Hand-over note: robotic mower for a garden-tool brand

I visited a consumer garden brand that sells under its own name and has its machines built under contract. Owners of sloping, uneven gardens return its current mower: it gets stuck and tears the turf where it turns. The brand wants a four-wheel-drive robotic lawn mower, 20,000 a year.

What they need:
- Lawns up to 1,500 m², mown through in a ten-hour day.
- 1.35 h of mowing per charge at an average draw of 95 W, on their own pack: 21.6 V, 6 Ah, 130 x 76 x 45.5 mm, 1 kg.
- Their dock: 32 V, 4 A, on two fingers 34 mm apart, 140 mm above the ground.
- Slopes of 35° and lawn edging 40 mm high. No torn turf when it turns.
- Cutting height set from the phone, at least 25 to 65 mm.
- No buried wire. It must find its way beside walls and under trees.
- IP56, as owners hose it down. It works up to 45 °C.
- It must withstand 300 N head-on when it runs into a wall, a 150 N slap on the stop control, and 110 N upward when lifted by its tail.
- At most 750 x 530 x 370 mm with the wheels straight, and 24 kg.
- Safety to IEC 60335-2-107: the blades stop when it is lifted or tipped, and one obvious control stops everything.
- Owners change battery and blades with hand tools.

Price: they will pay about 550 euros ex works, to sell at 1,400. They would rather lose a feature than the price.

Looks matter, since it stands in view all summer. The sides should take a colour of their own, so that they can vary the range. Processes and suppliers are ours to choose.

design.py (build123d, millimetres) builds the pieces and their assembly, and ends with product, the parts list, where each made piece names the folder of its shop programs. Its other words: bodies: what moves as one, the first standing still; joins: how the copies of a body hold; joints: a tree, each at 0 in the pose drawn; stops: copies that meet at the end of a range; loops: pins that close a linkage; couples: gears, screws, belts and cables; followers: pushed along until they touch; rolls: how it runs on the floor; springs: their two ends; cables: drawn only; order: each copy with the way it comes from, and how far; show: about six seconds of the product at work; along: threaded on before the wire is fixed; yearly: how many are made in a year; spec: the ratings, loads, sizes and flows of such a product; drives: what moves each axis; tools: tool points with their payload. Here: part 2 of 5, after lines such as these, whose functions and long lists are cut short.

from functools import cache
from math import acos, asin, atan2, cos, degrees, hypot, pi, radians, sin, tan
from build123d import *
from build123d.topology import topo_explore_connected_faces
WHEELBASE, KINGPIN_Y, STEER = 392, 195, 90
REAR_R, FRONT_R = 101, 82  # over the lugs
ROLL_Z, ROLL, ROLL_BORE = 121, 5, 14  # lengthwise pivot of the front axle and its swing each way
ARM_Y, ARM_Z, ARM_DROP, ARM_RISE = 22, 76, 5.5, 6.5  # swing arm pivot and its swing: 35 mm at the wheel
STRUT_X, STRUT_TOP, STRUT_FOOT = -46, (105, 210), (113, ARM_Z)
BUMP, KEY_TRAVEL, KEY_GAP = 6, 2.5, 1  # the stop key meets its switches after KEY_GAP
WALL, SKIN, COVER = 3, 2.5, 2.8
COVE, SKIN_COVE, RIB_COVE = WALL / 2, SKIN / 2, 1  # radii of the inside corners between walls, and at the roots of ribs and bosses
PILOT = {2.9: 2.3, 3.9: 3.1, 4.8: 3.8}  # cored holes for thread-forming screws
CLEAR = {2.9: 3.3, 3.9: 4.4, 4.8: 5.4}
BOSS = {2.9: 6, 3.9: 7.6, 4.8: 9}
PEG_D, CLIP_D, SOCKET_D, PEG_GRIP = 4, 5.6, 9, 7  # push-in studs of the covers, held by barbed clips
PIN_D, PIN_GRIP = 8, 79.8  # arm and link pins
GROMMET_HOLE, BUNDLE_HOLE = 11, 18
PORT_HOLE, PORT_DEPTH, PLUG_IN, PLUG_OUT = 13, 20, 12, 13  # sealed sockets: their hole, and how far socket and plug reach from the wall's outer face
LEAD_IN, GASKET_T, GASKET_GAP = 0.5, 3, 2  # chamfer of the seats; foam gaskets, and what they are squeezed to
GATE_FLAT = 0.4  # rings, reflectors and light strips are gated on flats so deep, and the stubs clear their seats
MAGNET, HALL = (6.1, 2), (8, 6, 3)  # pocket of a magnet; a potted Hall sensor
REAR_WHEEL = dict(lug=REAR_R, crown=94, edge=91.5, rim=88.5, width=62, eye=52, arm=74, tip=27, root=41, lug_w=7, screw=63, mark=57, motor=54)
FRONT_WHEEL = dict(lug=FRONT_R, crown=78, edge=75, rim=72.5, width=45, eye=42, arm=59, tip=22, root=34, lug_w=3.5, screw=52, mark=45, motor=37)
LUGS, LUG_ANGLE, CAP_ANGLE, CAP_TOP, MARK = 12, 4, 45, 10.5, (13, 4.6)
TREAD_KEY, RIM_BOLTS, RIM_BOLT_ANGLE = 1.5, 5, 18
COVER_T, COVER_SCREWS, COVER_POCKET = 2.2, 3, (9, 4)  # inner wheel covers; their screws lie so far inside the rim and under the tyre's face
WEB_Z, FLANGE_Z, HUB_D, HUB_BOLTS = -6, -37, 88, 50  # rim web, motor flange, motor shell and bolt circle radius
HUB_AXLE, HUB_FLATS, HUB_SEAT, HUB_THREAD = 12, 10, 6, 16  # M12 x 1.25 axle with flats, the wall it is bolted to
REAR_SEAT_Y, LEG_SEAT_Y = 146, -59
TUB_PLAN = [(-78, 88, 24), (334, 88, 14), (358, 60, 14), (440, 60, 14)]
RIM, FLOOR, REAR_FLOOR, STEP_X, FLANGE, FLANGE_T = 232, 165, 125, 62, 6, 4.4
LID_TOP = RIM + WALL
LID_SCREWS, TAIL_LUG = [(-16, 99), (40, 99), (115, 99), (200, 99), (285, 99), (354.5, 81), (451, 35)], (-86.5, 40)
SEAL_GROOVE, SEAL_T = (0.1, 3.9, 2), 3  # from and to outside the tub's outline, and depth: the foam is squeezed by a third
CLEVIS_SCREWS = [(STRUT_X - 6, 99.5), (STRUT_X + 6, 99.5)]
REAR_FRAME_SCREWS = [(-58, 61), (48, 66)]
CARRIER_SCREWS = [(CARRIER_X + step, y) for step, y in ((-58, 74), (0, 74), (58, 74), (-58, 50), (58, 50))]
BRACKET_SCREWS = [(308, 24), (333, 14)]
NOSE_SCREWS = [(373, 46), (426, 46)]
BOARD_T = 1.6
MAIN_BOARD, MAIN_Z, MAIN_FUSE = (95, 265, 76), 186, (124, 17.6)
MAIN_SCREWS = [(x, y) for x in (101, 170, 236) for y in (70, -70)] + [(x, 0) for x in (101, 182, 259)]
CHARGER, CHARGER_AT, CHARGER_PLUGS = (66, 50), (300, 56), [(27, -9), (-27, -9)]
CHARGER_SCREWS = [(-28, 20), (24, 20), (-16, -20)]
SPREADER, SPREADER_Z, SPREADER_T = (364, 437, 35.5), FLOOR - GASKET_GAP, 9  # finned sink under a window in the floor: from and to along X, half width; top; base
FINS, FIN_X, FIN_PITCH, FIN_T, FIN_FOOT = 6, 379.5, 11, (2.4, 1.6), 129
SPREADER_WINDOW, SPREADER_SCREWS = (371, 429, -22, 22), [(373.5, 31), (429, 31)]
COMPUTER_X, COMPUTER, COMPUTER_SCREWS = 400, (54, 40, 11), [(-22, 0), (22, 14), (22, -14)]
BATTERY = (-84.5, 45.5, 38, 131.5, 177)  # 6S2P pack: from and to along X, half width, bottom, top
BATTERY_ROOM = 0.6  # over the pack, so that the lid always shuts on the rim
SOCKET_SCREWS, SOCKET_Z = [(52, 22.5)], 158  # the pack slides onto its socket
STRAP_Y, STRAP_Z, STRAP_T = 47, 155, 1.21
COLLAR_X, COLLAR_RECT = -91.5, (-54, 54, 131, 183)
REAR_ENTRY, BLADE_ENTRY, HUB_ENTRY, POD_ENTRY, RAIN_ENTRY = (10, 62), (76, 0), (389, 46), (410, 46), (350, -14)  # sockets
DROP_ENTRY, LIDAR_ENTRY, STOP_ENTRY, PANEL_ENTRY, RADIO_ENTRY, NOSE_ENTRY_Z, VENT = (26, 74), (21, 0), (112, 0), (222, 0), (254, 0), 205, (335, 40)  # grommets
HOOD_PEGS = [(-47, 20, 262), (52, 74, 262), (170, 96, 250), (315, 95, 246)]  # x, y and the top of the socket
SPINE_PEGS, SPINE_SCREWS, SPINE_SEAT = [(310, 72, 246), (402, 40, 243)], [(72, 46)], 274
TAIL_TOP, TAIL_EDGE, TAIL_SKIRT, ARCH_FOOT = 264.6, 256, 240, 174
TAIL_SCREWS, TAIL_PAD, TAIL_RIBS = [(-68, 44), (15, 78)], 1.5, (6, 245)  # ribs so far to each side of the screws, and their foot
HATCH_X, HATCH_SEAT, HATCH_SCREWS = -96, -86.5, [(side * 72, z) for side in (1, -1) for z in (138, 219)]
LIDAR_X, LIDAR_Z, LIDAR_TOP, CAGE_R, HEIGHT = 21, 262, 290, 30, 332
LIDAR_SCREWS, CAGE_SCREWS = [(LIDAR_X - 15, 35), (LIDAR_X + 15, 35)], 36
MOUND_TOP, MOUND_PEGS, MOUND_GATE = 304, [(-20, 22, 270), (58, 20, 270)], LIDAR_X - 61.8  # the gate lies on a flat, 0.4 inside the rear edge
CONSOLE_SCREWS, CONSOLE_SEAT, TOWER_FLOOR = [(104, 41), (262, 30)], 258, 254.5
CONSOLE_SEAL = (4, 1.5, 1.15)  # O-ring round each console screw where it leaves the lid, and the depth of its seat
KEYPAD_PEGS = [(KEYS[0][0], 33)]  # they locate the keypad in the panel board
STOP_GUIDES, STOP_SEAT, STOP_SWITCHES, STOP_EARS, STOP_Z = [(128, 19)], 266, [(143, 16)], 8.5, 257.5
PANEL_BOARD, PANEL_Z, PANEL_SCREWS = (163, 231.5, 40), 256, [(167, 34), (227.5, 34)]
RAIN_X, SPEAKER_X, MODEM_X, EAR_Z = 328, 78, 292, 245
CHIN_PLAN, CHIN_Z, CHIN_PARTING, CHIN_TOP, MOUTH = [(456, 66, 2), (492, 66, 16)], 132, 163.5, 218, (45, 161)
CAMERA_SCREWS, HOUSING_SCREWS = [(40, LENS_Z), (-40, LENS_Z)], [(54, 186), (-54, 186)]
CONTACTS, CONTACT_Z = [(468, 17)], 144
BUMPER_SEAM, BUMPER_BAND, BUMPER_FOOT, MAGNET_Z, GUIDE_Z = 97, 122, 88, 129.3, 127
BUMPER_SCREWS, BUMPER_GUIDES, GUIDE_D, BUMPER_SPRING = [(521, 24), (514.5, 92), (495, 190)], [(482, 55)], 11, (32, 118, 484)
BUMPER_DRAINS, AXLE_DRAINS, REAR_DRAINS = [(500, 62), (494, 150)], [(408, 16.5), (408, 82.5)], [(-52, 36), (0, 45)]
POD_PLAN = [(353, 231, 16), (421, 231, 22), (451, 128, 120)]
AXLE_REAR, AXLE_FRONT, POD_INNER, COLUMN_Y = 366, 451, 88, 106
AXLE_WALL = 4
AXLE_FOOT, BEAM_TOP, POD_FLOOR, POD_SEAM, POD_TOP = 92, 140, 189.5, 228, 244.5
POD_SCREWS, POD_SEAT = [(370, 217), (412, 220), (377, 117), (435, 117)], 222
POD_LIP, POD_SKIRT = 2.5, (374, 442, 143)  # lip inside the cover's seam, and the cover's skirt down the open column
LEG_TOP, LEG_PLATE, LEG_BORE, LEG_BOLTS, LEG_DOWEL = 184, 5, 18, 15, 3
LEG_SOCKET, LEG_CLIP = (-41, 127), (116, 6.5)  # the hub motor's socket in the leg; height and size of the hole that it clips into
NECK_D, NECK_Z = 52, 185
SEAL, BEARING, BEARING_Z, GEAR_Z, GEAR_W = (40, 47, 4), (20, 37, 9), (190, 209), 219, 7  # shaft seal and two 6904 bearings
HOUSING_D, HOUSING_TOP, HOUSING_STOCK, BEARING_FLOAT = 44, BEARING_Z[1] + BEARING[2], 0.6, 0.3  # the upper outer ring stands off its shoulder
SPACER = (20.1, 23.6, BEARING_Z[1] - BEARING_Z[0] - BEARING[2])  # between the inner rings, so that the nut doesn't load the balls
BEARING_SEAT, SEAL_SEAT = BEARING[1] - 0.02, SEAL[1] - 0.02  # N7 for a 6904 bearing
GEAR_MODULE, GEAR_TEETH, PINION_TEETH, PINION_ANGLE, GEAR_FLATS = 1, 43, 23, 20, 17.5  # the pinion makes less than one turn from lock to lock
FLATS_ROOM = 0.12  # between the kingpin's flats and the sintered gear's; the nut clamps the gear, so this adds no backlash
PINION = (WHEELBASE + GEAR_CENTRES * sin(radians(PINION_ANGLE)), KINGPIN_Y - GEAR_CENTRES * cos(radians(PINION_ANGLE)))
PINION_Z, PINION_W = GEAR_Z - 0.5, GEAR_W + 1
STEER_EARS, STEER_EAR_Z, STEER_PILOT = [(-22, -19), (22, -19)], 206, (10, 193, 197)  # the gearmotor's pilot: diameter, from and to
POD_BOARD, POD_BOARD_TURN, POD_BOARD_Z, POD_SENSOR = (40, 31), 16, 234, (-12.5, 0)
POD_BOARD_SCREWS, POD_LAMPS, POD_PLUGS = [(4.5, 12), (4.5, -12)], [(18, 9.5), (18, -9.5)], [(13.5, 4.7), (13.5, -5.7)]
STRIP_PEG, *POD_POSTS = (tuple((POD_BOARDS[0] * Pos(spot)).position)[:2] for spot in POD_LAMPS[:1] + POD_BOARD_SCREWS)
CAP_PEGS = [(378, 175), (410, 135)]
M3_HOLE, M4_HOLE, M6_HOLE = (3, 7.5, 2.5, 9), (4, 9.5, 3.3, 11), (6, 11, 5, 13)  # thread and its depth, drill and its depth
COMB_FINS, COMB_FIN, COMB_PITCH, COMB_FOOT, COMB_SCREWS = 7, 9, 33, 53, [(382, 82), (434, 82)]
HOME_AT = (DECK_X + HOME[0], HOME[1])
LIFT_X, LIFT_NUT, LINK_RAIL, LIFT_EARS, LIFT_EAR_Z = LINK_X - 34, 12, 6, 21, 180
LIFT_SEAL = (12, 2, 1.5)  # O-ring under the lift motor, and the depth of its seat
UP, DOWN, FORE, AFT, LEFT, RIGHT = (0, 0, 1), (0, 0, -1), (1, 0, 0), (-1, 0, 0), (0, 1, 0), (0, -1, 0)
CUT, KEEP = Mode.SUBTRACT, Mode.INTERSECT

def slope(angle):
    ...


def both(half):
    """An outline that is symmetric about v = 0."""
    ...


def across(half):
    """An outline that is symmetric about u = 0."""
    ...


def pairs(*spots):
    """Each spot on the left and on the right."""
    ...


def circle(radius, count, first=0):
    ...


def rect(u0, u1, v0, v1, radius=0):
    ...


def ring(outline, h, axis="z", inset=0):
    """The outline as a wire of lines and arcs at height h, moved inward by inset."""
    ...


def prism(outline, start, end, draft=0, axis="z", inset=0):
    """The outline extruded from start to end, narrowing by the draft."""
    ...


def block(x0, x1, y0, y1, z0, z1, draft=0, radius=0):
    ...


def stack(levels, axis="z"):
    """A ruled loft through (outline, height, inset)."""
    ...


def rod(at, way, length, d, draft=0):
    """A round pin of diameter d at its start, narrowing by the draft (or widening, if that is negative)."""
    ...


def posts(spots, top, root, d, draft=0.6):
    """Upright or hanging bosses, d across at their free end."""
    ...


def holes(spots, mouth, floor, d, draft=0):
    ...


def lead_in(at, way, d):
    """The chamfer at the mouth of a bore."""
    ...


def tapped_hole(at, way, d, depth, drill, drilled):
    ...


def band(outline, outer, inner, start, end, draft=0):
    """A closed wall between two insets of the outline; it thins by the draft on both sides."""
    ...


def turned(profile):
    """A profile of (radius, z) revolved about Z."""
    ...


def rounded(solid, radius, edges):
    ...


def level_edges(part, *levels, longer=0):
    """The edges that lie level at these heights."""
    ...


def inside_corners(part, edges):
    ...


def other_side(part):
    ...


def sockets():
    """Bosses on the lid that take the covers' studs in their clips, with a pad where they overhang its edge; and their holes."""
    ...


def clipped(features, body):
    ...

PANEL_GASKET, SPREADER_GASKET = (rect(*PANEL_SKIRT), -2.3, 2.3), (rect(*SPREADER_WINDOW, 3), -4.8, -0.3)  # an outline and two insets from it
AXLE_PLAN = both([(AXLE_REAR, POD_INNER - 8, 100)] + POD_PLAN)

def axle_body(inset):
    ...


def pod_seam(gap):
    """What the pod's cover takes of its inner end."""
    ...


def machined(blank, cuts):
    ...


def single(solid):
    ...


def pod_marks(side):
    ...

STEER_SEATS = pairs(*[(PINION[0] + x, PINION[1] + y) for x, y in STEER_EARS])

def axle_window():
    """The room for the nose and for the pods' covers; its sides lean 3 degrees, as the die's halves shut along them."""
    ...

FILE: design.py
def axle_casting():
    """One U-shaped casting: the beam under the nose, two columns and the floors of both pods, which drain down the columns."""
    kingpins, towers, floor = pairs((WHEELBASE, KINGPIN_Y)), pairs(*POD_SCREWS), POD_FLOOR + AXLE_WALL
    pilot_d, _, pilot_top = STEER_PILOT
    with BuildPart() as axle:
        add(axle_body(0))
        add(axle_body(AXLE_WALL), mode=CUT)
        add(axle_window(), mode=CUT)
        add(pod_marks(1) + pod_marks(-1), mode=CUT)
        add(posts(kingpins, NECK_Z, POD_FLOOR + 1, NECK_D, 2))
        # Inside: lips, pivot pads, ribs, bearing housings, seats for motors and boards, and screw towers
        lip = band(AXLE_PLAN, SKIN + 0.2, AXLE_WALL, POD_SEAM, POD_SEAM + POD_LIP, 1.5)
        add([lip.intersect(block(330, 480, side * 121, side * 260, POD_SEAM, POD_TOP, 3)).solid() for side in (1, -1)])
        add([block(x, x + 5.5, -13, 13, AXLE_FOOT + 1, BEAM_TOP - 6, 1, 2) for x in (AXLE_REAR + 3, AXLE_FRONT - 8.5)])
        add([block(AXLE_REAR + 3, AXLE_FRONT - 3, y - 1.5, y + 1.5, AXLE_FOOT + 1, AXLE_FOOT + 14, 2) for y in (-50, 50)])
        add(posts(kingpins, HOUSING_TOP + HOUSING_STOCK, floor - 1, HOUSING_D, 1) + posts(towers, POD_SEAT, floor - 1, 10.4, 1.5))
        add(posts(STEER_SEATS, STEER_EAR_Z, floor - 1, 8, 2) + posts(pairs(PINION), pilot_top - 0.3, floor - 1, pilot_d + 6, 3) + posts(pairs(*POD_POSTS), POD_BOARD_Z, floor - 1, 6.4, 1))
        add(clipped(posts(pairs((POD_SCREWS[1][0] + 2, POD_SCREWS[1][1] + 3)), POD_SEAT - 1, floor - 1, 10.8, 1.5), axle_body(2)))  # ties the corner tower to the wall
        add(posts(pairs(*COMB_SCREWS), AXLE_FOOT + 14, AXLE_FOOT + 1, 8, 2))
        add(holes(kingpins, NECK_Z, POD_FLOOR - 0.5, SEAL[1] - 1.4, 2) + holes(kingpins, NECK_Z, POD_SEAM, BEARING[1] - 2, 2) + holes(pairs(PINION), pilot_top, floor, pilot_d - 1.2, 2), mode=CUT)
        add(holes(towers, POD_SEAT - SKIN, POD_FLOOR - 1, 6.4, -1.5) + holes(towers, POD_SEAT, POD_SEAT - SKIN, CLEAR[2.9], -2), mode=CUT)
        add(holes(pairs(*AXLE_DRAINS), AXLE_FOOT, AXLE_FOOT + AXLE_WALL, 6, -3), mode=CUT)
    return axle.part


AXLE_THREADS = [(STEER_SEATS, STEER_EAR_Z, DOWN, M4_HOLE), (pairs(*POD_POSTS), POD_BOARD_Z, DOWN, M3_HOLE), (pairs(*COMB_SCREWS), AXLE_FOOT, UP, M4_HOLE)]
# Bored seats: places, mouth, floor and diameter. Those from above are cut in one set-up, which sets the gears' centres
UPPER_SEATS = [(pairs((WHEELBASE, KINGPIN_Y)), HOUSING_TOP, BEARING_Z[1] - BEARING_FLOAT, BEARING_SEAT), (pairs(PINION), STEER_PILOT[2] - 0.3, STEER_PILOT[1] - 0.3, STEER_PILOT[0])]
LOWER_SEATS = [(pairs((WHEELBASE, KINGPIN_Y)), NECK_Z, POD_FLOOR, SEAL_SEAT), (pairs((WHEELBASE, KINGPIN_Y)), POD_FLOOR, BEARING_Z[0] + BEARING[2], BEARING_SEAT)]


def make_front_axle():
    cuts = holes(pairs((WHEELBASE, KINGPIN_Y)), HOUSING_TOP, POD_SEAM, HOUSING_D + 1) + [rod((330, 0, ROLL_Z), FORE, 150, ROLL_BORE)]
    for spots, mouth, floor, d in UPPER_SEATS + LOWER_SEATS:
        cuts += holes(spots, mouth, floor, d) + [lead_in((x, y, mouth), UP if floor > mouth else DOWN, d) for x, y in spots]
    cuts += [cut for spots, z, way, sizes in AXLE_THREADS for x, y in spots for cut in tapped_hole((x, y, z), way, *sizes)]
    return machined(axle_casting(), cuts)


POD_OUTLINE = [(AXLE_REAR - 0.7, POD_INNER, 8.5)] + POD_PLAN + [(AXLE_FRONT, POD_INNER, 8.5)]


def pod_body(inset):
    return stack([(POD_OUTLINE, 180, inset - 0.6), (POD_OUTLINE, POD_TOP - 1.5 - 0.6 * inset, inset + 0.2), (POD_OUTLINE, POD_TOP - inset, 0.8 * inset + 1.6)])


def make_pod_cover_left():
    with BuildPart() as cover:
        add(pod_body(0))
        add([pod_body(SKIN), block(300, 500, 0, 300, 170, 187)], mode=CUT)
        add(prism(pod_seam(0), 330, 480, axis="x"), mode=KEEP)
        add(posts(POD_SCREWS, POD_SEAT, POD_TOP - 1, BOSS[2.9]) + [block(*POD_SKIRT[:2], POD_INNER - 0.35, POD_INNER + 1.9, 188, POD_SKIRT[2], 0.55)])
        add(holes(POD_SCREWS, POD_SEAT, POD_TOP - SKIN, PILOT[2.9], 0.55), mode=CUT)
        add(holes(CAP_PEGS, POD_TOP, POD_TOP - SKIN, PEG_D + 0.15) + holes([STRIP_PEG], POD_TOP, POD_TOP - SKIN, 2.8), mode=CUT)
    return cover.part


def make_pod_cover_right():
    return other_side(make_pod_cover_left())


def strip_reach(gap):
    return block(367 - gap, 460, 176 - gap, 250, POD_TOP - 1, POD_TOP + 5)


def make_pod_cap_left():
    with BuildPart() as cap:
        add(stack([(POD_OUTLINE, POD_TOP, 2.2), (POD_OUTLINE, POD_TOP + 1.2, 2.23), (POD_OUTLINE, POD_TOP + 3, 5.5)]))
        add(strip_reach(0.3).cut(prism(POD_OUTLINE, 240, 252, inset=7.8)), mode=CUT)
        add(holes(CAP_PEGS, POD_TOP, POD_TOP - 2.9, PEG_D))
    return cap.part


def make_pod_cap_right():
    return other_side(make_pod_cap_left())


def make_light_strip_left():
    with BuildPart() as strip:
        add(prism(POD_OUTLINE, POD_TOP, POD_TOP + 2.8, 12, inset=2.8))
        add(prism(POD_OUTLINE, 240, 252, inset=7.5), mode=CUT)
        add(Pos(0, GATE_FLAT) * strip_reach(0), mode=KEEP)
        add(clipped([band(POD_OUTLINE, inset, inset + 1.1, POD_TOP + 2.8, POD_TOP + 2.2, 5) for inset in (4, 5.8)], block(412, 460, 177.5, 250, POD_TOP, POD_TOP + 5)), mode=CUT)  # grooves along the front
        add(rod((*STRIP_PEG, POD_TOP + 0.5), DOWN, POD_TOP - POD_BOARD_Z - BOARD_T - 1, 2.6, 0.8))  # light pipe down to the lamp
    return strip.part


def make_light_strip_right():
    return other_side(make_light_strip_left())


def comb_fins(inset):
    side = prism([(360, 95), (384, COMB_FOOT, 6), (439, COMB_FOOT, 6), (453, 72), (460, 95)], -120, 120, axis="y", inset=inset)
    rows = [COMB_PITCH * (k - (COMB_FINS - 1) / 2) for k in range(COMB_FINS)]
    return clipped([prism(rect(372, AXLE_FRONT + 1, y - COMB_FIN / 2, y + COMB_FIN / 2), AXLE_FOOT, COMB_FOOT, 0.6, inset=inset) for y in rows], side)


def make_comb():
    half = COMB_PITCH * (COMB_FINS - 1) / 2
    with BuildPart() as comb:
        add(comb_fins(0) + [block(368, AXLE_FRONT + 2, -half - 6, half + 6, AXLE_FOOT, AXLE_FOOT - WALL, 2, 2)])
        fillet(inside_corners(comb.part, level_edges(comb.part, AXLE_FOOT - WALL, longer=COMB_FIN).filter_by_position(Axis.Y, -half, half)), SKIN_COVE)
        add([rounded(core, SKIN_COVE, core.edges() - level_edges(core, AXLE_FOOT)) for core in comb_fins(SKIN)], mode=CUT)
        add(holes(pairs(*COMB_SCREWS), AXLE_FOOT, AXLE_FOOT - WALL, CLEAR[3.9]) + holes(pairs(*AXLE_DRAINS), AXLE_FOOT, AXLE_FOOT - WALL, 7), mode=CUT)
    return comb.part


def axle_hole(at, way):
    """Broached for a hub motor's axle and its flats."""
    return Plane(at, x_dir=FORE, z_dir=way) * block(-HUB_FLATS / 2 - 0.05, HUB_FLATS / 2 + 0.05, -HUB_AXLE / 2 - 0.05, HUB_AXLE / 2 + 0.05, -1, HUB_SEAT + 1)


def leg_body(inset):
    back = LEG_SEAT_Y - HUB_SEAT
    side = prism([(40, LEG_TOP - 1.25 * inset), (-45 + 0.7 * inset, LEG_TOP - 1.25 * inset, 12 - inset), (back + 1.5 * inset, 128, 40), (back + 1.5 * inset, 50), (40, 50)], -40, 40, axis="x")
    return side.intersect(prism([(-23, -80), (23, -80), (23, 23, 22.5), (-23, 23, 22.5)], LEG_TOP + 1, 55, -1.5, inset=0.9 * inset)).solid()


def leg_offcuts():
    """What lies beyond the edges of its flanges and of its tip. The die's halves shut along these, so they lean 4 degrees or more."""
    flanges = prism([(60, 172), (-28, 172, 14), (-46, 140, 30), (-50, 94, 4), (LEG_SEAT_Y + 0.8, 88), (LEG_SEAT_Y, 79), (LEG_SEAT_Y, 30), (60, 30)], -60, 60, axis="x")
    return [flanges, prism(across([(62, 30), (62, 155), (18, FRONT_R - 17, 14)]), -100, 60, axis="y")]


def leg_casting():
    """Left leg, about its kingpin."""
    with BuildPart() as leg:
        add(leg_body(0))
        add(leg_body(4), mode=CUT)
        add(leg_offcuts(), mode=CUT)
    return leg.part


def make_steering_leg():
    plate = [hole for spots, d in (([(0, 0)], LEG_BORE), (circle(LEG_BOLTS, 4, 45), 4.5), ([(LEG_BOLTS, 0)], LEG_DOWEL + 0.1)) for hole in holes(spots, LEG_TOP, LEG_TOP - LEG_PLATE, d)]
    clip = rod((0, LEG_SEAT_Y + 1, LEG_CLIP[0]), RIGHT, HUB_SEAT + 2, LEG_CLIP[1])
    return machined(leg_casting(), plate + [lead_in((0, 0, LEG_TOP), DOWN, LEG_BORE), clip, axle_hole((0, LEG_SEAT_Y, FRONT_R), RIGHT)])


# ---------------------------------------------------------------- Wheels
def rim_seat(wheel):
    """The barrel on which the tyre is moulded."""
    return [(wheel["rim"] - 0.7, 0), (wheel["rim"], -wheel["width"] / 2), (wheel["rim"] - 0.7, -wheel["width"])]


def tread_keys(wheel, turn=0):
    """Bars on the barrel that carry the torque into the tyre."""
    middle, section = -wheel["width"] / 2, rect(wheel["rim"] - TREAD_KEY, wheel["rim"] + TREAD_KEY, -2, 2)
    key = stack([(section, middle * 1.6, 0.3), (section, middle, 0), (section, middle * 0.4, 0.3)])
    return [Rot(0, 0, turn + 360 * k / LUGS) * key for k in range(LUGS)]


def tyre(wheel):
    width, root, half = wheel["width"], wheel["rim"] + 1, wheel["lug_w"] / 2

    def lug(top):
        return [(root, -half - 2), (top, -half), (top, half), (root, half + 2)]

    with BuildPart() as tread:
        with BuildSketch(Plane.XZ):
            with BuildLine():
                Polyline((wheel["edge"], 0), *rim_seat(wheel), (wheel["edge"], -width))
                ThreePointArc((wheel["edge"], -width), (wheel["crown"], -width / 2), (wheel["edge"], 0))
            make_face()
        revolve(axis=Axis.Z)
        for edge, way, first in ((0, 1, 0), (-width, -1, 180 / LUGS)):  # two staggered rows, which reach the parting line
            bar = stack([(lug(wheel["lug"] - 0.1), -width / 2, 0), (lug(wheel["lug"] - 0.1), edge - 3 * way, 0.45), (lug(wheel["edge"] + 2), edge, 0.7)])
            add([Rot(0, 0, first + 360 * k / LUGS) * bar for k in range(LUGS)])
        add(tread_keys(wheel, -LUG_ANGLE), mode=CUT)
    return tread.part


RIM_SCREWS = circle(HUB_BOLTS, RIM_BOLTS, RIM_BOLT_ANGLE)


def cover_screws(wheel):
    """Where the inner cover's screws stand, and the floor of their pockets."""
    return circle(wheel["rim"] - COVER_POCKET[0], COVER_SCREWS), COVER_POCKET[1] - wheel["width"]

def cover_boss_cores(wheel):
    spots, floor = cover_screws(wheel)
    return holes(spots, floor + COVER_T + 13, WEB_Z + WALL, 3.4, -0.55)


def rim(wheel):
    inner, bolts, (spots, floor) = wheel["rim"] - 3.4, RIM_SCREWS, cover_screws(wheel)
    with BuildPart() as rim_:
        add(turned([(15.1, WEB_Z + WALL), (inner, WEB_Z + WALL), (inner + 0.1, 0), *rim_seat(wheel), (inner + 0.7, -wheel["width"]), (inner, WEB_Z, COVE), (15.1, WEB_Z)]))
        rib = block(HUB_D / 2 + 3, inner + 1.6, -1.1, 1.1, WEB_Z + 1, FLANGE_Z + 1, 0.55)
        add([Rot(0, 0, RIM_BOLT_ANGLE + 180 * k / RIM_BOLTS) * rib for k in range(2 * RIM_BOLTS)])
        fillet(inside_corners(rim_.part, level_edges(rim_.part, WEB_Z, longer=10)), RIB_COVE)
        add(posts(bolts, FLANGE_Z, WEB_Z + 1, BOSS[4.8]) + posts(spots, floor + COVER_T, WEB_Z + 1, BOSS[2.9]) + tread_keys(wheel))
        add(holes(spots, floor + COVER_T, floor + COVER_T + 10, PILOT[2.9], 0.55) + cover_boss_cores(wheel), mode=CUT)
        add(holes(bolts, FLANGE_Z, WEB_Z, PILOT[4.8], 0.52) + holes(circle(wheel["screw"], 2), WEB_Z, WEB_Z + WALL, CLEAR[2.9]), mode=CUT)
    return rim_.part


def cover_pockets(wheel, inset):
    r, floor = wheel["rim"] - COVER_POCKET[0], cover_screws(wheel)[1]
    pocket = prism(rect(r - 3.5, r + 3.5, -8, 8, 2), floor - inset, -wheel["width"] - inset / 2, -2, inset=0.65 * inset)
    return [Rot(0, 0, 360 * k / COVER_SCREWS) * pocket for k in range(COVER_SCREWS)]


def inner_cover(wheel):
    """Closes the rim round the motor; round notches over the rim's screws take turns with square ones."""
    outer, eye, face = wheel["rim"] - 3.1, HUB_D / 2 + 0.6, 0.2 - wheel["width"]
    spots, floor = cover_screws(wheel)
    with BuildPart() as cover:
        add(turned([(eye, face + 1), (outer - 12, face + 1), (outer - 11, face), (outer, face), (outer, face + COVER_T), (outer - 11.5, face + COVER_T),
                    (outer - 12.5, face + 1 + COVER_T), (eye, face + 1 + COVER_T)]))
        add(cover_pockets(wheel, -COVER_T))
        add(cover_pockets(wheel, 0) + holes(spots, floor, floor + COVER_T, CLEAR[2.9]), mode=CUT)
        with BuildSketch(Plane.XY.offset(face)):
            with PolarLocations(HUB_BOLTS - 4, RIM_BOLTS, RIM_BOLT_ANGLE):
                SlotOverall(19, 11)
            with PolarLocations(HUB_BOLTS - 2, RIM_BOLTS, RIM_BOLT_ANGLE + 180 / RIM_BOLTS):
                RectangleRounded(14, 13, 1)
        extrude(amount=1 + COVER_T, mode=CUT)
    return cover.part


def trim_ring(wheel):
    outer, eye, back = wheel["rim"] - 3.7, wheel["eye"], WEB_Z + WALL
    with BuildPart() as trim:
        add(turned([(eye, back), (outer, back), (outer - 0.04, back + 2), (outer - 4, 0.5), (eye + 7, 0.5), (eye + 0.1, back + 1.2)]))
        add(holes(circle(wheel["screw"], 2), back, 1, BOSS[2.9] + 0.4, -1), mode=CUT)
        add(block(outer - GATE_FLAT, outer + 1, -20, 20, back, 1, -1), mode=CUT)
    return trim.part


def cap_body(wheel, inset, cove=0):
    arm, tip, root = wheel["arm"], wheel["tip"] / 2, wheel["root"] / 2
    corner = 4 + 2 * cove
    bar = both([(-arm, tip, corner), (0, root, 250), (arm, tip, corner)])
    cross = across([(tip, 1 - arm, corner), (root + 4, 0), (tip, arm - 1, corner)])
    foot = 0.5 - inset
    main = stack([(bar, foot, inset), (bar, 2.3, inset + 0.04), (bar, 6.5 - inset / 2, inset + 0.7), (bar, CAP_TOP - inset, 3.4 + inset / 2)])
    short = stack([(cross, foot, inset), (cross, 5 - inset / 2, inset + 0.6), (cross, 7.5 - inset, 2.4 + inset / 2)])
    if cove:
        main, short = rounded(main, cove, level_edges(main, CAP_TOP - inset)), rounded(short, cove, level_edges(short, 7.5 - inset))
    return main.fuse(short)


def cap(wheel):
    screws = circle(wheel["screw"], 2)
    with BuildPart() as cap_:
        add([cap_body(wheel, 0), rod((0, 0, 0.5), UP, 2, 2 * wheel["eye"] - 13)])
        add(cap_body(wheel, 2.2, SKIN_COVE), mode=CUT)
        add(posts(screws, WEB_Z + WALL, CAP_TOP - 1.5, BOSS[2.9] - 0.4))
        add(holes(screws, WEB_Z + WALL, CAP_TOP - 3, PILOT[2.9], 0.55), mode=CUT)
        with BuildSketch(Plane.XY.offset(CAP_TOP)):
            Circle(wheel["root"] * 0.32)
            with PolarLocations(wheel["mark"], 2):
                RectangleRounded(MARK[0] + 0.2, MARK[1] + 0.2, 1.3)
        extrude(amount=-0.6, mode=CUT)
    return cap_.part


def make_rear_tyre():
    return tyre(REAR_WHEEL)


def make_front_tyre():
    return tyre(FRONT_WHEEL)


def make_rear_rim():
    return rim(REAR_WHEEL)


def make_front_rim():
    return rim(FRONT_WHEEL)


def make_rear_inner_cover():
    return inner_cover(REAR_WHEEL)


def make_front_inner_cover():
    return inner_cover(FRONT_WHEEL)


def make_rear_ring():
    return trim_ring(REAR_WHEEL)


def make_front_ring():
    return trim_ring(FRONT_WHEEL)


def make_rear_cap():
    return cap(REAR_WHEEL)


def make_front_cap():
    return cap(FRONT_WHEEL)


def make_reflector():
    with BuildPart() as lens:
        with BuildSketch():
            RectangleRounded(MARK[0] - 2 * GATE_FLAT, MARK[1], 1.2)
        extrude(amount=1.4, taper=2)
    return lens.part


# ---------------------------------------------------------------- Chassis, all
@cache
def tub_body(inset):
    step = prism([(STEP_X - 2, 100), (STEP_X, FLOOR, 6), (500, FLOOR), (500, 100)], -120, 120, axis="y", inset=-inset)
    return prism(both(TUB_PLAN), RIM + inset, REAR_FLOOR + inset, 1, inset=inset).cut(step).solid()


def tub_room():
    room = tub_body(WALL)
    return rounded(room, COVE, level_edges(room, REAR_FLOOR + WALL, FLOOR + WALL).filter_by(lambda edge: not STEP_X - 1 < edge.center().X < STEP_X + 10))


def battery_opening():
    return prism(rect(-40, 40, BATTERY[3] - 0.3, BATTERY[4] + 2, 2), -80, -71.5, 0.6, "x", -0.1)


def nose_entry():
    return rod((435, 0, NOSE_ENTRY_Z), FORE, 40, BUNDLE_HOLE)


CHARGER_SEATS = [(CHARGER_AT[0] + x, CHARGER_AT[1] + y) for x, y in CHARGER_SCREWS]


def seal_band(play, height):
    """The groove round the rim, or with play the seal in it."""
    inner, outer, depth = SEAL_GROOVE
    foot, plan = RIM - depth, both(TUB_PLAN)
    return prism(plan, foot, foot + height, inset=play - outer).cut(prism(plan, foot, foot + height, inset=-inner - play))


def make_tub():
    plan, lugs, floor, rear_floor = both(TUB_PLAN), pairs(*LID_SCREWS), FLOOR + WALL, REAR_FLOOR + WALL
    from_below = [(pairs(*REAR_FRAME_SCREWS), REAR_FLOOR), (pairs(*CARRIER_SCREWS, *BRACKET_SCREWS, *NOSE_SCREWS), FLOOR)]
    from_above = [(MAIN_SCREWS + CHARGER_SEATS, MAIN_Z, 2.9), (pairs((LIFT_X, LIFT_EARS)), LIFT_EAR_Z, 3.9)]
    _, stop, half, bottom, _ = BATTERY
    with BuildPart() as tub:
        add([tub_body(0), stack([(plan, RIM - FLANGE_T, 1.5), (plan, RIM - 3.6, 0.1 - FLANGE), (plan, RIM, -FLANGE)])])
        add([block(x - 7.5, x + 7.5, y - 7.5, y + 7.5, RIM, RIM - 3.5, 0.6, 4) for x, y in lugs] + posts(lugs, RIM - 14, RIM - 1, BOSS[3.9]))
        add([block(x - 1, x + 1, y - 12 * y / 99, y, RIM - 1, RIM - 13, 0.6) for x, y in lugs if abs(y) == 99])
        for side in (1, -1):  # gusseted ears for the strut clevises, and lugs for the lid's rear edge
            gusset = prism([(side * 85, RIM), (side * 104.5, RIM), (side * 104.5, RIM - FLANGE_T), (side * 85, RIM - 34)], -80, 0, axis="x")
            add(block(STRUT_X - 19, STRUT_X + 19, side * 86, side * 105.5, RIM, RIM - FLANGE_T, 2, 1.5))
            add(clipped([block(x - 1.5, x + 1.5, side * 80, side * 110, RIM - 1, RIM - 40, 0.55) for x in (STRUT_X - 15.5, STRUT_X + 15.5)], gusset))
            lug_x, lug_y = TAIL_LUG[0], side * TAIL_LUG[1]
            lug = prism(rect(lug_y - 6, lug_y + 6, RIM - 9, RIM + 1), -76, lug_x - 5, 0.55, "x").intersect(block(-100, -70, -80, 80, 200, RIM)).solid()
            add(lug.cut(prism(rect(lug_y - 3.6, lug_y + 3.6, RIM - 12, RIM - FLANGE_T), -76, -100, -0.55, "x")))  # a channel that keeps the nut from turning
        gusset_roots = tub.edges().filter_by(lambda edge: edge.length > 15 and abs(edge.center().X - STRUT_X) < 19 and edge.center().Z < RIM - 10)
        fillet(inside_corners(tub.part, gusset_roots), RIB_COVE)
        # Collar of the battery bay, with bosses for strap and hatch
        add(prism(rect(*COLLAR_RECT, 4), COLLAR_X, -75.6, -0.6, "x", -2.2))
        add(prism(rect(*COLLAR_RECT, 4), COLLAR_X, -75.6, 0.6, "x").cut(tub_body(0)), mode=CUT)
        fillet(inside_corners(tub.part, tub.edges().filter_by_position(Axis.X, -80, -70).filter_by_position(Axis.Z, REAR_FLOOR, COLLAR_RECT[3] + 5)), RIB_COVE)
        add([rod((HATCH_SEAT, y, z), FORE, 13, BOSS[3.9], -0.6) for y, z in HATCH_SCREWS])
        add([rod((BATTERY[0], side * STRAP_Y, STRAP_Z), FORE, 9, BOSS[2.9], -0.6) for side in (1, -1)])
        add([tub_room(), battery_opening(), nose_entry()], mode=CUT)
        add([rod((HATCH_SEAT, y, z), FORE, 11.1, PILOT[3.9], 0.55) for y, z in HATCH_SCREWS], mode=CUT)
        add([rod((BATTERY[0], side * STRAP_Y, STRAP_Z), FORE, 9, PILOT[2.9], 0.55) for side in (1, -1)], mode=CUT)
        # Battery rails, guides and stops; floor ribs
        for side in (1, -1):
            add(block(-72, stop, side * 23.8, side * 26.2, rear_floor - 1, bottom, 1))
            add(block(-62, 36, side * (half + 0.3), side * (half + 2.9), rear_floor - 1, 156, 0.6))
            add(block(stop + 0.05, STEP_X - 2.5, side * 13.7, side * 16.3, rear_floor - 1, SOCKET_Z - 0.5, 0.6))
            add(block(66, 270, side * 44, side * 46.4, floor - 1, floor + 8, 1))
        add([block(x - 1.2, x + 1.2, -85.5, 85.5, floor - 1, floor + 9, 1) for x in (120, 218, 270)])
        fillet(inside_corners(tub.part, level_edges(tub.part, floor, rear_floor, longer=10)), RIB_COVE)
        seat = rect(HOME_AT[0] - HALL[0] / 2, HOME_AT[0] + HALL[0] / 2, HOME_AT[1] - HALL[1] / 2, HOME_AT[1] + HALL[1] / 2, 1)  # grips the home sensor
        add(prism(seat, floor - 1, floor + HALL[2], 1, inset=-1.6))
        add(prism(seat, floor, floor + HALL[2], inset=0.04), mode=CUT)
        for spots, face in from_below:
            add(posts(spots, face + 18, face + 1, BOSS[4.8]))
            add(holes(spots, face, face + 15.5, PILOT[4.8], 0.55), mode=CUT)
        for spots, top, size in from_above:
            add(posts(spots, top, floor - 1, BOSS[size]))
            add(holes(spots, top, floor, PILOT[size], 0.55), mode=CUT)
        add(posts(pairs(*SOCKET_SCREWS), SOCKET_Z, rear_floor - 1, BOSS[3.9]))
        add(holes(pairs(*SOCKET_SCREWS), SOCKET_Z, rear_floor, PILOT[3.9], 0.55), mode=CUT)
        add(seal_band(0, SEAL_GROOVE[2]), mode=CUT)
        add(holes(lugs, RIM, RIM - 12, PILOT[3.9], 0.55) + holes(pairs(*CLEVIS_SCREWS, TAIL_LUG), RIM, RIM - 5, 4.6, 0.6), mode=CUT)
        # Window for the heat sink, whose bosses stand under the floor and so set the gasket's squeeze
        add(posts(pairs(*SPREADER_SCREWS), FLOOR + 12, FLOOR + 1, BOSS[3.9]) + posts(pairs(*SPREADER_SCREWS), SPREADER_Z, FLOOR + 1, BOSS[3.9]))
        fillet(inside_corners(tub.part, level_edges(tub.part, floor, rear_floor, longer=12).filter_by(lambda edge: edge.is_closed)), RIB_COVE)  # roots of all free bosses
        add(holes(pairs(*SPREADER_SCREWS), SPREADER_Z, FLOOR + 9.5, PILOT[3.9], 0.55) + [block(*SPREADER_WINDOW, FLOOR, floor, radius=3)], mode=CUT)
        add(holes(pairs(REAR_ENTRY), REAR_FLOOR, rear_floor, PORT_HOLE) + holes(pairs(DROP_ENTRY), REAR_FLOOR, rear_floor, GROMMET_HOLE), mode=CUT)
        add(holes(pairs(HUB_ENTRY, POD_ENTRY) + [BLADE_ENTRY], FLOOR, floor, PORT_HOLE) + holes([(LIFT_X, 0)], FLOOR, floor, 12.2), mode=CUT)
        add(holes([(LIFT_X, 0)], floor, floor - LIFT_SEAL[2], 17.4), mode=CUT)
    return tub.part


SEAL_PLAY = 0.4


def make_lid_seal():
    with BuildPart() as seal:
        add(seal_band(SEAL_PLAY, SEAL_T))
    return seal.part


SPEAKER_SCREWS, MODEM_SCREWS = [(SPEAKER_X, 21)], [(MODEM_X, 31)]
STOP_SCREWS = [(x, y + step) for x, y in STOP_SWITCHES for step in (STOP_EARS, -STOP_EARS)]
LID_STANDS = [(TAIL_SCREWS, TAIL_TOP - SKIN, 4.8), (SPINE_SCREWS, SPINE_SEAT - SKIN, 3.9), (LIDAR_SCREWS, LIDAR_Z, 3.9),
              (STOP_SCREWS, STOP_Z, 2.9), (PANEL_SCREWS, PANEL_Z, 2.9), (SPEAKER_SCREWS + MODEM_SCREWS, EAR_Z, 2.9)]
STAND_DEPTH = 13.5


def lid_bores():
    """The tall bosses are cored from below, up to a floor that keeps water out."""
    stands = [hole for spots, top, size in LID_STANDS if top > RIM + 20 for hole in holes(pairs(*spots), top - STAND_DEPTH - 2, RIM, PILOT[size] + 0.3, -0.8)]
    sockets_ = [hole for spot in pairs(*HOOD_PEGS, *SPINE_PEGS, *MOUND_PEGS) for hole in holes([spot], spot[2] - PEG_GRIP - 2.2, RIM, 5, -0.8)]
    return stands + sockets_ + holes(pairs(*CONSOLE_SCREWS), TOWER_FLOOR, RIM, 8.2, -0.6) + holes(pairs(*STOP_GUIDES), STOP_SEAT - 12.4, RIM, 4, -0.6)


def make_lid():
    plan, lugs, towers, guides = both(TUB_PLAN), pairs(*LID_SCREWS), pairs(*CONSOLE_SCREWS), pairs(*STOP_GUIDES)
    bosses, bores = sockets()
    with BuildPart() as lid:
        add(prism(plan, RIM, LID_TOP, inset=-FLANGE))
        add([block(x - 7.2, x + 7.2, y - 7.2, y + 7.2, RIM, LID_TOP, radius=3.7) for x, y in lugs])
        add([block(x - 4.5, x + 6, y - 6, y + 6, RIM, LID_TOP, radius=2) for x, y in pairs(TAIL_LUG)])
        add(prism(plan, RIM, RIM - 5, 2, inset=WALL + 0.3).cut(prism(plan, RIM, RIM - 5, -2, inset=WALL + 2.5)))  # locating lip
        add([block(x - 1, x + 1, -83.5, 83.5, RIM + 1, RIM - 4.5, 1) for x in (-32, 65, 150, 205, 320)])
        add([block(-58, 2, side * 10.7, side * 13.3, RIM + 1, BATTERY[4] + BATTERY_ROOM, 0.55) for side in (1, -1)])  # keep the battery down
        fillet(inside_corners(lid.part, level_edges(lid.part, RIM, longer=10).filter_by(Axis.X).filter_by_position(Axis.Y, -20, 20)), RIB_COVE)
        add(bosses + posts(towers, CONSOLE_SEAT, RIM + 1, 12.6) + posts(guides, STOP_SEAT, RIM + 1, 8.6))
        for x, y in pairs(TAIL_SCREWS[0]):  # gussets carry the handle's pull to the rear bolts and along the lid
            side = prism([(x - 13, RIM), (x - 13, LID_TOP + 3), (x - 4, TAIL_RIBS[1] - 0.5), (x + 4, TAIL_RIBS[1] - 0.5), (x + 34, LID_TOP), (x + 34, RIM)], -90, 90, axis="y")
            add(block(x - 12.5, x + 36, y - 1.1, y + 1.1, RIM + 1, TAIL_TOP, 0.6).intersect(side).solid())
        for spots, top, size in LID_STANDS:
            add(posts(pairs(*spots), top, RIM + 1, BOSS[size]))
            add(holes(pairs(*spots), top, max(LID_TOP, top - STAND_DEPTH), PILOT[size], 0.55), mode=CUT)
        fillet(inside_corners(lid.part, level_edges(lid.part, LID_TOP).filter_by(lambda edge: abs(edge.center().Y) < 85)), RIB_COVE)
        add(bores + lid_bores() + holes(towers, CONSOLE_SEAT, TOWER_FLOOR, CLEAR[3.9]), mode=CUT)
        add(holes(towers, CONSOLE_SEAT, CONSOLE_SEAT - CONSOLE_SEAL[2], 7.6), mode=CUT)
        add(holes(guides, STOP_SEAT, STOP_SEAT - 7 - KEY_TRAVEL, 4.3, 0.6), mode=CUT)  # their floors stop the key before the switches bottom
        add([block(x - 6, x, y - 0.8, y + 0.8, STOP_SEAT - 7 - KEY_TRAVEL, STOP_SEAT, -0.6) for x, y in guides], mode=CUT)  # slits drain them
        add(holes(lugs, RIM, LID_TOP, CLEAR[3.9]) + holes(pairs(TAIL_LUG), RIM, LID_TOP, 4.5), mode=CUT)
        add(holes([RAIN_ENTRY], RIM, LID_TOP, PORT_HOLE) + holes([LIDAR_ENTRY, STOP_ENTRY, PANEL_ENTRY, RADIO_ENTRY, VENT], RIM, LID_TOP, GROMMET_HOLE), mode=CUT)
    return lid.part


def make_hatch_gasket():
    y0, y1, z0, z1 = COLLAR_RECT
    with BuildPart() as gasket:
        with BuildSketch():
            RectangleRounded(y1 - y0 + 7, z1 - z0 + 7, 7)
            RectangleRounded(y1 - y0 - 3, z1 - z0 - 3, 3, mode=CUT)
        extrude(amount=3)
    return gasket.part


def make_battery_strap():
    with BuildPart() as strap:
        with BuildSketch():
            RectangleRounded(16, 2 * STRAP_Y + 10, 4)
            with Locations((0, STRAP_Y), (0, -STRAP_Y)):
                Circle(CLEAR[2.9] / 2, mode=CUT)
        extrude(amount=STRAP_T)
    return strap.part


COMPUTER_SEATS, COMPUTER_HOLE = [(COMPUTER_X + x, y) for x, y in COMPUTER_SCREWS], (3, 6, 2.5, 7)  # blind, so that they let no water in


def spreader_section():
    """The base and its tapered fins, across Y."""
    (x0, x1, _), (root, tip), under = SPREADER, FIN_T, SPREADER_Z - SPREADER_T
    fins = [(FIN_X + FIN_PITCH * k + u, z) for k in range(FINS) for u, z in ((-root / 2, under), (-tip / 2, FIN_FOOT), (tip / 2, FIN_FOOT), (root / 2, under))]
    return [(x1, under), (x1, SPREADER_Z), (x0, SPREADER_Z), (x0, under), *fins]


def make_heat_spreader():
    """It leads the computer's heat out of the sealed tub; little air moves over the front axle, so it is anodised black and radiates into the casting."""
    with BuildPart() as sink:
        extrude(Face(ring(spreader_section(), 0, "y")), SPREADER[2], both=True)
        add(holes(pairs(*SPREADER_SCREWS), SPREADER_Z, SPREADER_Z - SPREADER_T, CLEAR[3.9]), mode=CUT)
        add([cut for x, y in COMPUTER_SEATS for cut in tapped_hole((x, y, SPREADER_Z), DOWN, *COMPUTER_HOLE)], mode=CUT)
    return sink.part


def make_spreader_gasket():
    return single(band(*SPREADER_GASKET, 0, GASKET_T))


def board(length, width, screws):
    with BuildPart() as blank:
        with BuildSketch():
            RectangleRounded(length, width, 2)
            with Locations(*screws):
                Circle(1.6, mode=CUT)
        extrude(amount=BOARD_T)
    return blank.part


MAIN_X, PANEL_X = (MAIN_BOARD[0] + MAIN_BOARD[1]) / 2, (PANEL_BOARD[0] + PANEL_BOARD[1]) / 2
MAIN_BLANK = (MAIN_BOARD[1] - MAIN_BOARD[0], 2 * MAIN_BOARD[2], [(x - MAIN_X, y) for x, y in MAIN_SCREWS])
PANEL_BLANK = (PANEL_BOARD[1] - PANEL_BOARD[0], 2 * PANEL_BOARD[2], [(x - PANEL_X, y) for x, y in pairs(*PANEL_SCREWS, *KEYPAD_PEGS)])
POD_BLANK, CHARGER_BLANK = (*POD_BOARD, POD_BOARD_SCREWS), (*CHARGER, CHARGER_SCREWS)


def make_main_board():
    return machined(board(*MAIN_BLANK), holes([(MAIN_FUSE[0] - MAIN_X, MAIN_FUSE[1])], 0, BOARD_T, 2.4))  # for the fuse holder's peg


def make_charger_board():
    return board(*CHARGER_BLANK)


def make_panel_board():
    return board(*PANEL_BLANK)


def make_pod_board():
    return board(*POD_BLANK)


# ---------------------------------------------------------------- Nose frame
def chin_body(inset):
    plan = both(CHIN_PLAN)
    return prism(plan, CHIN_PARTING, CHIN_Z + inset, 0.7, inset=inset).fuse(prism(plan, CHIN_PARTING, CHIN_TOP, 0.7, inset=inset))


ROLL_PIN, GUIDE_TOP = (356.7, 460.3), 141  # the pin at its clip, and under its head; top of the bosses for the bumper's beam
NOSE_HOLES = [(y, z, CLEAR[3.9]) for y, z in HOUSING_SCREWS] + [(y, z, 3.4) for y, z in CAMERA_SCREWS] + [(0, NOSE_ENTRY_Z, 14)]


def mouth_window(more=0):
    """Its sides lean 3 degrees, as the mould's halves shut along them."""
    return prism(rect(470, 530, 1 - MOUTH[0], MOUTH[0] - 1), CHIN_Z + WALL - more, 170, -3, inset=-more)


def nose_moulding():
    """Carries the front axle's pivot, the camera, the charging contacts and the bumper."""
    mouth, roof = MOUTH
    floor, guides = CHIN_Z + WALL, pairs(*BUMPER_GUIDES)
    stop = ROLL_Z + (BEAM_TOP - ROLL_Z) / cos(radians(ROLL)) + 63.3 * slope(ROLL)
    with BuildPart() as frame:
        add(chin_body(0))
        add(prism(both([(x, y, max(r, 6.2)) for x, y, r in CHIN_PLAN]), floor, 230, -0.6, inset=4.2), mode=CUT)
        for side in (1, -1):  # walls of the mouth
            add(block(459, 490, side * (mouth + 0.2), side * (mouth + 2.8), floor - 1, roof - 0.5, 0.6).cut(prism([(485, roof), (510, 150), (510, 170)], -80, 80, axis="y")))
        fillet(inside_corners(frame.part, frame.edges().filter_by(lambda edge: edge.center().Z < roof - 5)), RIB_COVE)
        add([prism([(486, roof), (510, roof), (510, 240), (464, 240)], -80, 80, axis="y"), mouth_window()], mode=CUT)
        add(block(345, 458, -65.5, 65.5, FLOOR - WALL, FLOOR, radius=3))
        for side in (1, -1):  # cheeks, roll stops and gussets
            add(block(442, 458, side * 62.3, side * 65.1, FLOOR - 1, 212, 0.55))
            add(block(350, 457.5, side * 60.5, side * 63.5, FLOOR - 1, stop, 0.6))
            add(block(345.5, 359, side * 13, side * 15.6, FLOOR - 1, 112, 0.55).intersect(prism([(345, 165), (345, 160), (358, 112), (365, 112), (365, 165)], -30, 30, axis="y")).solid())
        add(block(356.5, 361, -30, 30, FLOOR - 1, 105, 0.55).intersect(prism(across([(28, 170), (17, ROLL_Z - 12, 8)]), 350, 370, axis="x")).solid())
        add(block(456.4, 460.3, -44, 44, CHIN_Z, ROLL_Z - 12, 0.55))
        roots = level_edges(frame.part, FLOOR, FLOOR - WALL, longer=20) + level_edges(frame.part, CHIN_Z, longer=20).filter_by_position(Axis.X, 458, 510)
        fillet(inside_corners(frame.part, roots), COVE)
        fillet(inside_corners(frame.part, frame.edges().filter_by(lambda edge: edge.length > 40 and 1 < abs(edge.center().Y) < 64)), RIB_COVE)  # along gussets and cheeks
        add(posts(guides, GUIDE_Z, CHIN_Z + 1, GUIDE_D) + posts(guides, GUIDE_TOP, floor - 1, BOSS[4.8] - 0.6) + posts(pairs(*CONTACTS), CONTACT_Z, floor - 1, BOSS[2.9]))
        add([block(459, x - CONTACT["foot"] / 2 - 0.15, y + step - 1, y + step + 1, floor - 1, CONTACT_Z + 1.5, 0.55) for x, y in pairs(*CONTACTS) for step in (-5, 5)])  # keep the contacts straight
        add(holes(guides, GUIDE_Z, GUIDE_TOP, PILOT[4.8], 0.55) + holes(pairs(*CONTACTS), CONTACT_Z, floor - 0.5, PILOT[2.9], 0.55), mode=CUT)
        add(holes(pairs(*NOSE_SCREWS), FLOOR, FLOOR - WALL, CLEAR[4.8]), mode=CUT)
        add([block(SPREADER[0] - 1, SPREADER[1] + 1, -SPREADER[2] - 1, SPREADER[2] + 1, FLOOR, FLOOR - WALL, radius=1.5),  # round the heat sink and the sockets
             block(HUB_ENTRY[0] - 8.5, POD_ENTRY[0] + 8.5, -HUB_ENTRY[1] - 8.5, HUB_ENTRY[1] + 8.5, FLOOR, FLOOR - WALL, radius=8)], mode=CUT)
    return frame.part


def make_nose_frame():
    return machined(nose_moulding(), [rod((450, y, z), FORE, 12, d) for y, z, d in NOSE_HOLES] + [rod((350, 0, ROLL_Z), FORE, 115, 12.1)])


CONTACT = dict(foot=10, width=14, t=0.61, leg=14, angle=20, radius=1.5)


def make_charging_contact():
    foot, t, radius, angle = CONTACT["foot"] / 2, CONTACT["t"], CONTACT["radius"], CONTACT["angle"]
    with BuildPart() as contact:
        with BuildSketch(Plane.XZ):
            with BuildLine():
                Line((-foot, 0), (foot, 0))
                bend = JernArc((foot, 0), (1, 0), radius, -angle)
                leg = PolarLine(bend @ 1, CONTACT["leg"], -angle)
                tip = PolarLine(leg @ 1, t, 90 - angle)
                back = PolarLine(tip @ 1, CONTACT["leg"], 180 - angle)
                RadiusArc(back @ 1, (foot, t), -radius - t)
                Polyline((foot, t), (-foot, t), (-foot, 0))
            make_face()
        extrude(amount=CONTACT["width"] / 2, both=True)
        Cylinder(CLEAR[2.9] / 2, 4, mode=CUT)
    return contact.part


ROLL_CLIP, PIVOT_CLIP = (10, 20, 1.2), (7, 14, 0.9)  # DIN 6799: groove, outside and thickness
ROLL_PIN_SIZES, PIVOT_PIN_SIZES = (12, ROLL_PIN[1] - ROLL_PIN[0], *ROLL_CLIP[::2]), (PIN_D, PIN_GRIP, *PIVOT_CLIP[::2])


def pin_profile(d, grip, clip):
    r, head, end = d / 2 - 0.025, 0.3 * d, -grip - clip - 2.5
    return [(0, head), (r + 1.5, head), (r + 2, head - 0.5), (r + 2, 0), (r, 0), (r, end + 0.6), (r - 0.6, end), (0, end)]


def clevis_pin(d, grip, groove, clip):
    """Headed pin with a groove for an E-clip; the head bears on z = 0."""
    with BuildPart() as pin:
        with BuildSketch(Plane.XZ):
            Polygon(*pin_profile(d, grip, clip), align=None)
            with Locations((groove / 2, -grip)):
                Rectangle(d, clip + 0.05, align=(Align.MIN, Align.MAX), mode=CUT)
        revolve(axis=Axis.Z)
    return pin.part


def make_roll_pin():
    return clevis_pin(*ROLL_PIN_SIZES)


def make_roll_bush():
    with BuildPart() as bush:
        with BuildSketch(Plane.XZ):
            Polygon((6.06, -7), (6.6, -7), (7.04, -6.4), (7.04, 0), (10, 0), (9.9, 6.3), (6.5, 6.3), (6.06, 5.8), align=None)
        revolve(axis=Axis.Z)
    return bush.part


def make_pivot_pin():
    return clevis_pin(*PIVOT_PIN_SIZES)


# ---------------------------------------------------------------- Steering, all
GEAR_HUB, GEAR_TOP = 23.6, GEAR_Z + GEAR_W  # the hub bears on the bearing's inner ring
KINGPIN_TOP, KINGPIN_BORE, KINGPIN_THREAD, KINGPIN_RELIEF, FLATS_Z = GEAR_TOP + 6, 12, 17, (7.8, GEAR_TOP - 2), GEAR_Z - 1.5

KINGPIN_PROFILE = [(8.5, LEG_TOP - 4), (8.97, LEG_TOP - 3.5), (8.97, LEG_TOP), (SEAL[0] / 2, LEG_TOP), (SEAL[0] / 2, LEG_TOP + 4.2), (SEAL[0] / 2 - 0.8, LEG_TOP + 5),
                   (11.5, LEG_TOP + 5), (11.5, BEARING_Z[0]), (10, BEARING_Z[0]), (10, KINGPIN_RELIEF[1] - 0.5), (9.5, KINGPIN_RELIEF[1])]
DOWEL_SEAT, KINGPIN_FLATS = LEG_DOWEL - 0.02, GEAR_FLATS - FLATS_ROOM
KINGPIN_END = [(KINGPIN_THREAD / 2, KINGPIN_TOP - 0.7), (KINGPIN_RELIEF[0], KINGPIN_TOP)]


def make_kingpin():
    with BuildPart() as pin:
        with BuildSketch(Plane.XZ):
            relief = [KINGPIN_RELIEF, (KINGPIN_RELIEF[0], GEAR_TOP), (KINGPIN_THREAD / 2, GEAR_TOP)]
            Polygon((KINGPIN_BORE / 2, LEG_TOP - 4), *KINGPIN_PROFILE, *relief, *KINGPIN_END, (KINGPIN_BORE / 2, KINGPIN_TOP), align=None)
        revolve(axis=Axis.Z)
        with Locations(*[(0, side * (KINGPIN_FLATS / 2 + 3), FLATS_Z + 10) for side in (1, -1)]):
            Box(24, 6, 20, mode=CUT)
        with Locations((0, 0, LEG_TOP + 2.5)), PolarLocations(LEG_BOLTS, 4, 45):
            Cylinder(2, 5, mode=CUT)
        with Locations((LEG_BOLTS, 0, LEG_TOP + 2.5)):
            Cylinder(DOWEL_SEAT / 2, 5, mode=CUT)
    return pin.part


def make_bearing_spacer():
    bore, outside, width = SPACER
    with BuildPart() as spacer:
        with BuildSketch():
            Circle(outside / 2)
            Circle(bore / 2, mode=CUT)
        extrude(amount=width)
    return spacer.part


def gear_outline(teeth):
    """Involute teeth of 20 degrees with 0.1 mm of backlash to the pair; a tooth stands on +X."""
    pitch = GEAR_MODULE * teeth / 2
    base, tip, root = pitch * cos(radians(20)), pitch + GEAR_MODULE, pitch - 1.25 * GEAR_MODULE

    def flank(radius, turn, side):
        roll = acos(min(base / radius, 1))
        angle = turn + side * ((pi * GEAR_MODULE / 2 - 0.06) / (2 * pitch) + slope(20) - radians(20) - tan(roll) + roll)
        return Vector(radius * cos(angle), radius * sin(angle))

    edges, start = [], max(base, root)
    for k in range(teeth):
        turn, radii = 2 * pi * k / teeth, (start, (start + tip) / 2, tip)
        up, down = [flank(r, turn, -1) for r in radii], [flank(r, turn, 1) for r in radii[::-1]]
        gap = [flank(r, t, side) for r, t, side in ((start, turn, 1), (root, turn, 1), (root, turn + 2 * pi / teeth, -1), (start, turn + 2 * pi / teeth, -1))]
        edges += [Edge.make_three_point_arc(*up), Edge.make_line(up[-1], down[0]), Edge.make_three_point_arc(*down)]
        edges += [Edge.make_line(a, b) for a, b in zip(gap, gap[1:]) if (b - a).length > 1e-6]
    return Face(Wire(edges))


def gear_bore():
    return Face(Wire.make_circle(10.03)).intersect(Face(ring(rect(-12, 12, -GEAR_FLATS / 2, GEAR_FLATS / 2), 0))).face()


def pinion_bore():
    return Face(Wire.make_circle(3.03)).intersect(Face(ring(rect(-4, 2.53, -4, 4), 0))).face()


def make_steering_gear():
    with BuildPart() as gear:
        extrude(gear_outline(GEAR_TEETH), GEAR_W, dir=UP)
        extrude(Face(Wire.make_circle(GEAR_HUB / 2)), 1, dir=DOWN)
        extrude(gear_bore(), 10, both=True, mode=CUT)
    return gear.part


def make_steering_pinion():
    with BuildPart() as pinion:
        extrude(gear_outline(PINION_TEETH), PINION_W, dir=UP)
        extrude(pinion_bore(), 10, both=True, mode=CUT)
    return pinion.part


# ---------------------------------------------------------------- Rear suspension
REAR_FRAME_FOOT, REAR_CREASE, REAR_COMB_TOP, REAR_ARCH = 60, 65, 84, [(60, 66), (55, 104, 14)]  # the arch is a shallow recess under the hatch
CROSS_WALL, ARM_BAY = -40.1, (-36.2, 36.3, 63.5)  # the cross wall's rear face; the room for the arms from and to along X, and its floor
ARM_NOTCH = (-32, 32, 54, 100, 4)  # each arm droops into a notch in that floor


def rear_frame_loft(inset, recess=0):
    levels = [(REAR_FRAME_FOOT + inset, -82, 78, 24, 0), (REAR_CREASE + inset / 2, -86, 82, 26, -recess / 2), (104, -94, 87, 30, recess), (REAR_FLOOR + inset, -95, 88, 30, recess)]
    return stack([(both([(x + deeper, y, r), (39.25 + (z - REAR_FRAME_FOOT) / 100, y)]), z, inset) for z, x, y, r, deeper in levels])


def comb_recess(inset):
    recess = prism(rect(-120, -68, -45, 45, 4), REAR_COMB_TOP + inset, 40, -3, inset=-inset)
    return rounded(recess, COVE + inset, level_edges(recess, REAR_COMB_TOP + inset))


@cache
def rear_frame_body():
    return rear_frame_loft(0).cut(comb_recess(0)).solid()


def rear_room():
    """Behind the cross wall."""
    room = rear_frame_loft(WALL)
    room = rounded(room, WALL, level_edges(room, REAR_FRAME_FOOT + WALL, REAR_CREASE + WALL / 2).filter_by_position(Axis.X, -100, 0))
    room = room.cut(comb_recess(WALL), block(CROSS_WALL, 50, -100, 100, REAR_FRAME_FOOT, 130, 0.55)).solid()
    room = rounded(room, COVE, level_edges(room, REAR_COMB_TOP + WALL).sort_by(Axis.X)[:1])
    return rounded(room, COVE, room.faces().sort_by(Axis.X)[-1].edges().filter_by_position(Axis.Z, 0, REAR_FLOOR))


def arm_bay():
    """Between the cross wall and the front wall, which carry the pivot pins; it is open at the sides."""
    rear, front, floor = ARM_BAY
    bay = block(rear, front, -100, 100, floor, 130, -0.55)
    return rounded(bay, COVE, level_edges(bay, floor).filter_by(Axis.Y))


def rear_arch():
    return prism(across(REAR_ARCH), -100, -80, axis="x").cut(rear_frame_loft(0, 1))


def rear_moulding():
    (tower_x, tower_y), (ear_x, ear_y) = REAR_FRAME_SCREWS
    towers, floor = pairs((tower_x, tower_y)), REAR_FRAME_FOOT + WALL
    with BuildPart() as frame:
        add(rear_frame_body())
        add([rear_room(), rear_arch(), arm_bay()], mode=CUT)
        add([block(-84, -66, y - 1.6, y + 1.6, REAR_COMB_TOP + 1, REAR_FRAME_FOOT + 2, 1) for y in (-27, -9, 9, 27)])  # rear comb
        fillet(inside_corners(frame.part, frame.edges(Select.LAST)), RIB_COVE)
        add(posts(towers, REAR_FLOOR, floor - 1, 15) + [block(37.5, ear_x + 7, y - 8, y + 8, REAR_FLOOR - WALL, REAR_FLOOR) for y in (ear_y, -ear_y)])
        fillet(inside_corners(frame.part, level_edges(frame.part, floor, REAR_FLOOR - WALL, longer=15)), COVE)
        add(holes(towers, REAR_FLOOR - WALL, REAR_FRAME_FOOT - 1, 10, -0.6) + holes(pairs(*REAR_FRAME_SCREWS), REAR_FLOOR, REAR_FLOOR - WALL, CLEAR[4.8]), mode=CUT)
        add(holes(pairs(*REAR_DRAINS), REAR_FRAME_FOOT, floor + 1, 6), mode=CUT)
        add([Rot(0, 0, turn) * prism(rect(*ARM_NOTCH), REAR_FRAME_FOOT, floor + 1, -3) for turn in (0, 180)], mode=CUT)
    return frame.part


def make_rear_frame():
    return machined(rear_moulding(), [rod((-45, side * ARM_Y, ARM_Z), FORE, 90, PIN_D + 0.1) for side in (1, -1)])


ARM_HALF, ARM_BOSS, ARM_BORE, ARM_PIN_X = 35, 36, 10, 39.48
ARM_UPRIGHT = across([(20.3, ARM_Z - 8), (20.8, ARM_Z), (18.6, REAR_R + 17, 12)])  # its edges lean 3 degrees, as the die's halves shut along them


def arm_cores(side):
    return [rod((side * (ARM_HALF + 1), ARM_Y, ARM_Z), (-side, 0, 0), ARM_HALF + 1, ARM_BORE - 0.4, 1.5), rod((side * (ARM_BOSS + 1), *STRUT_FOOT), (-side, 0, 0), 13, 4.6, 2)]
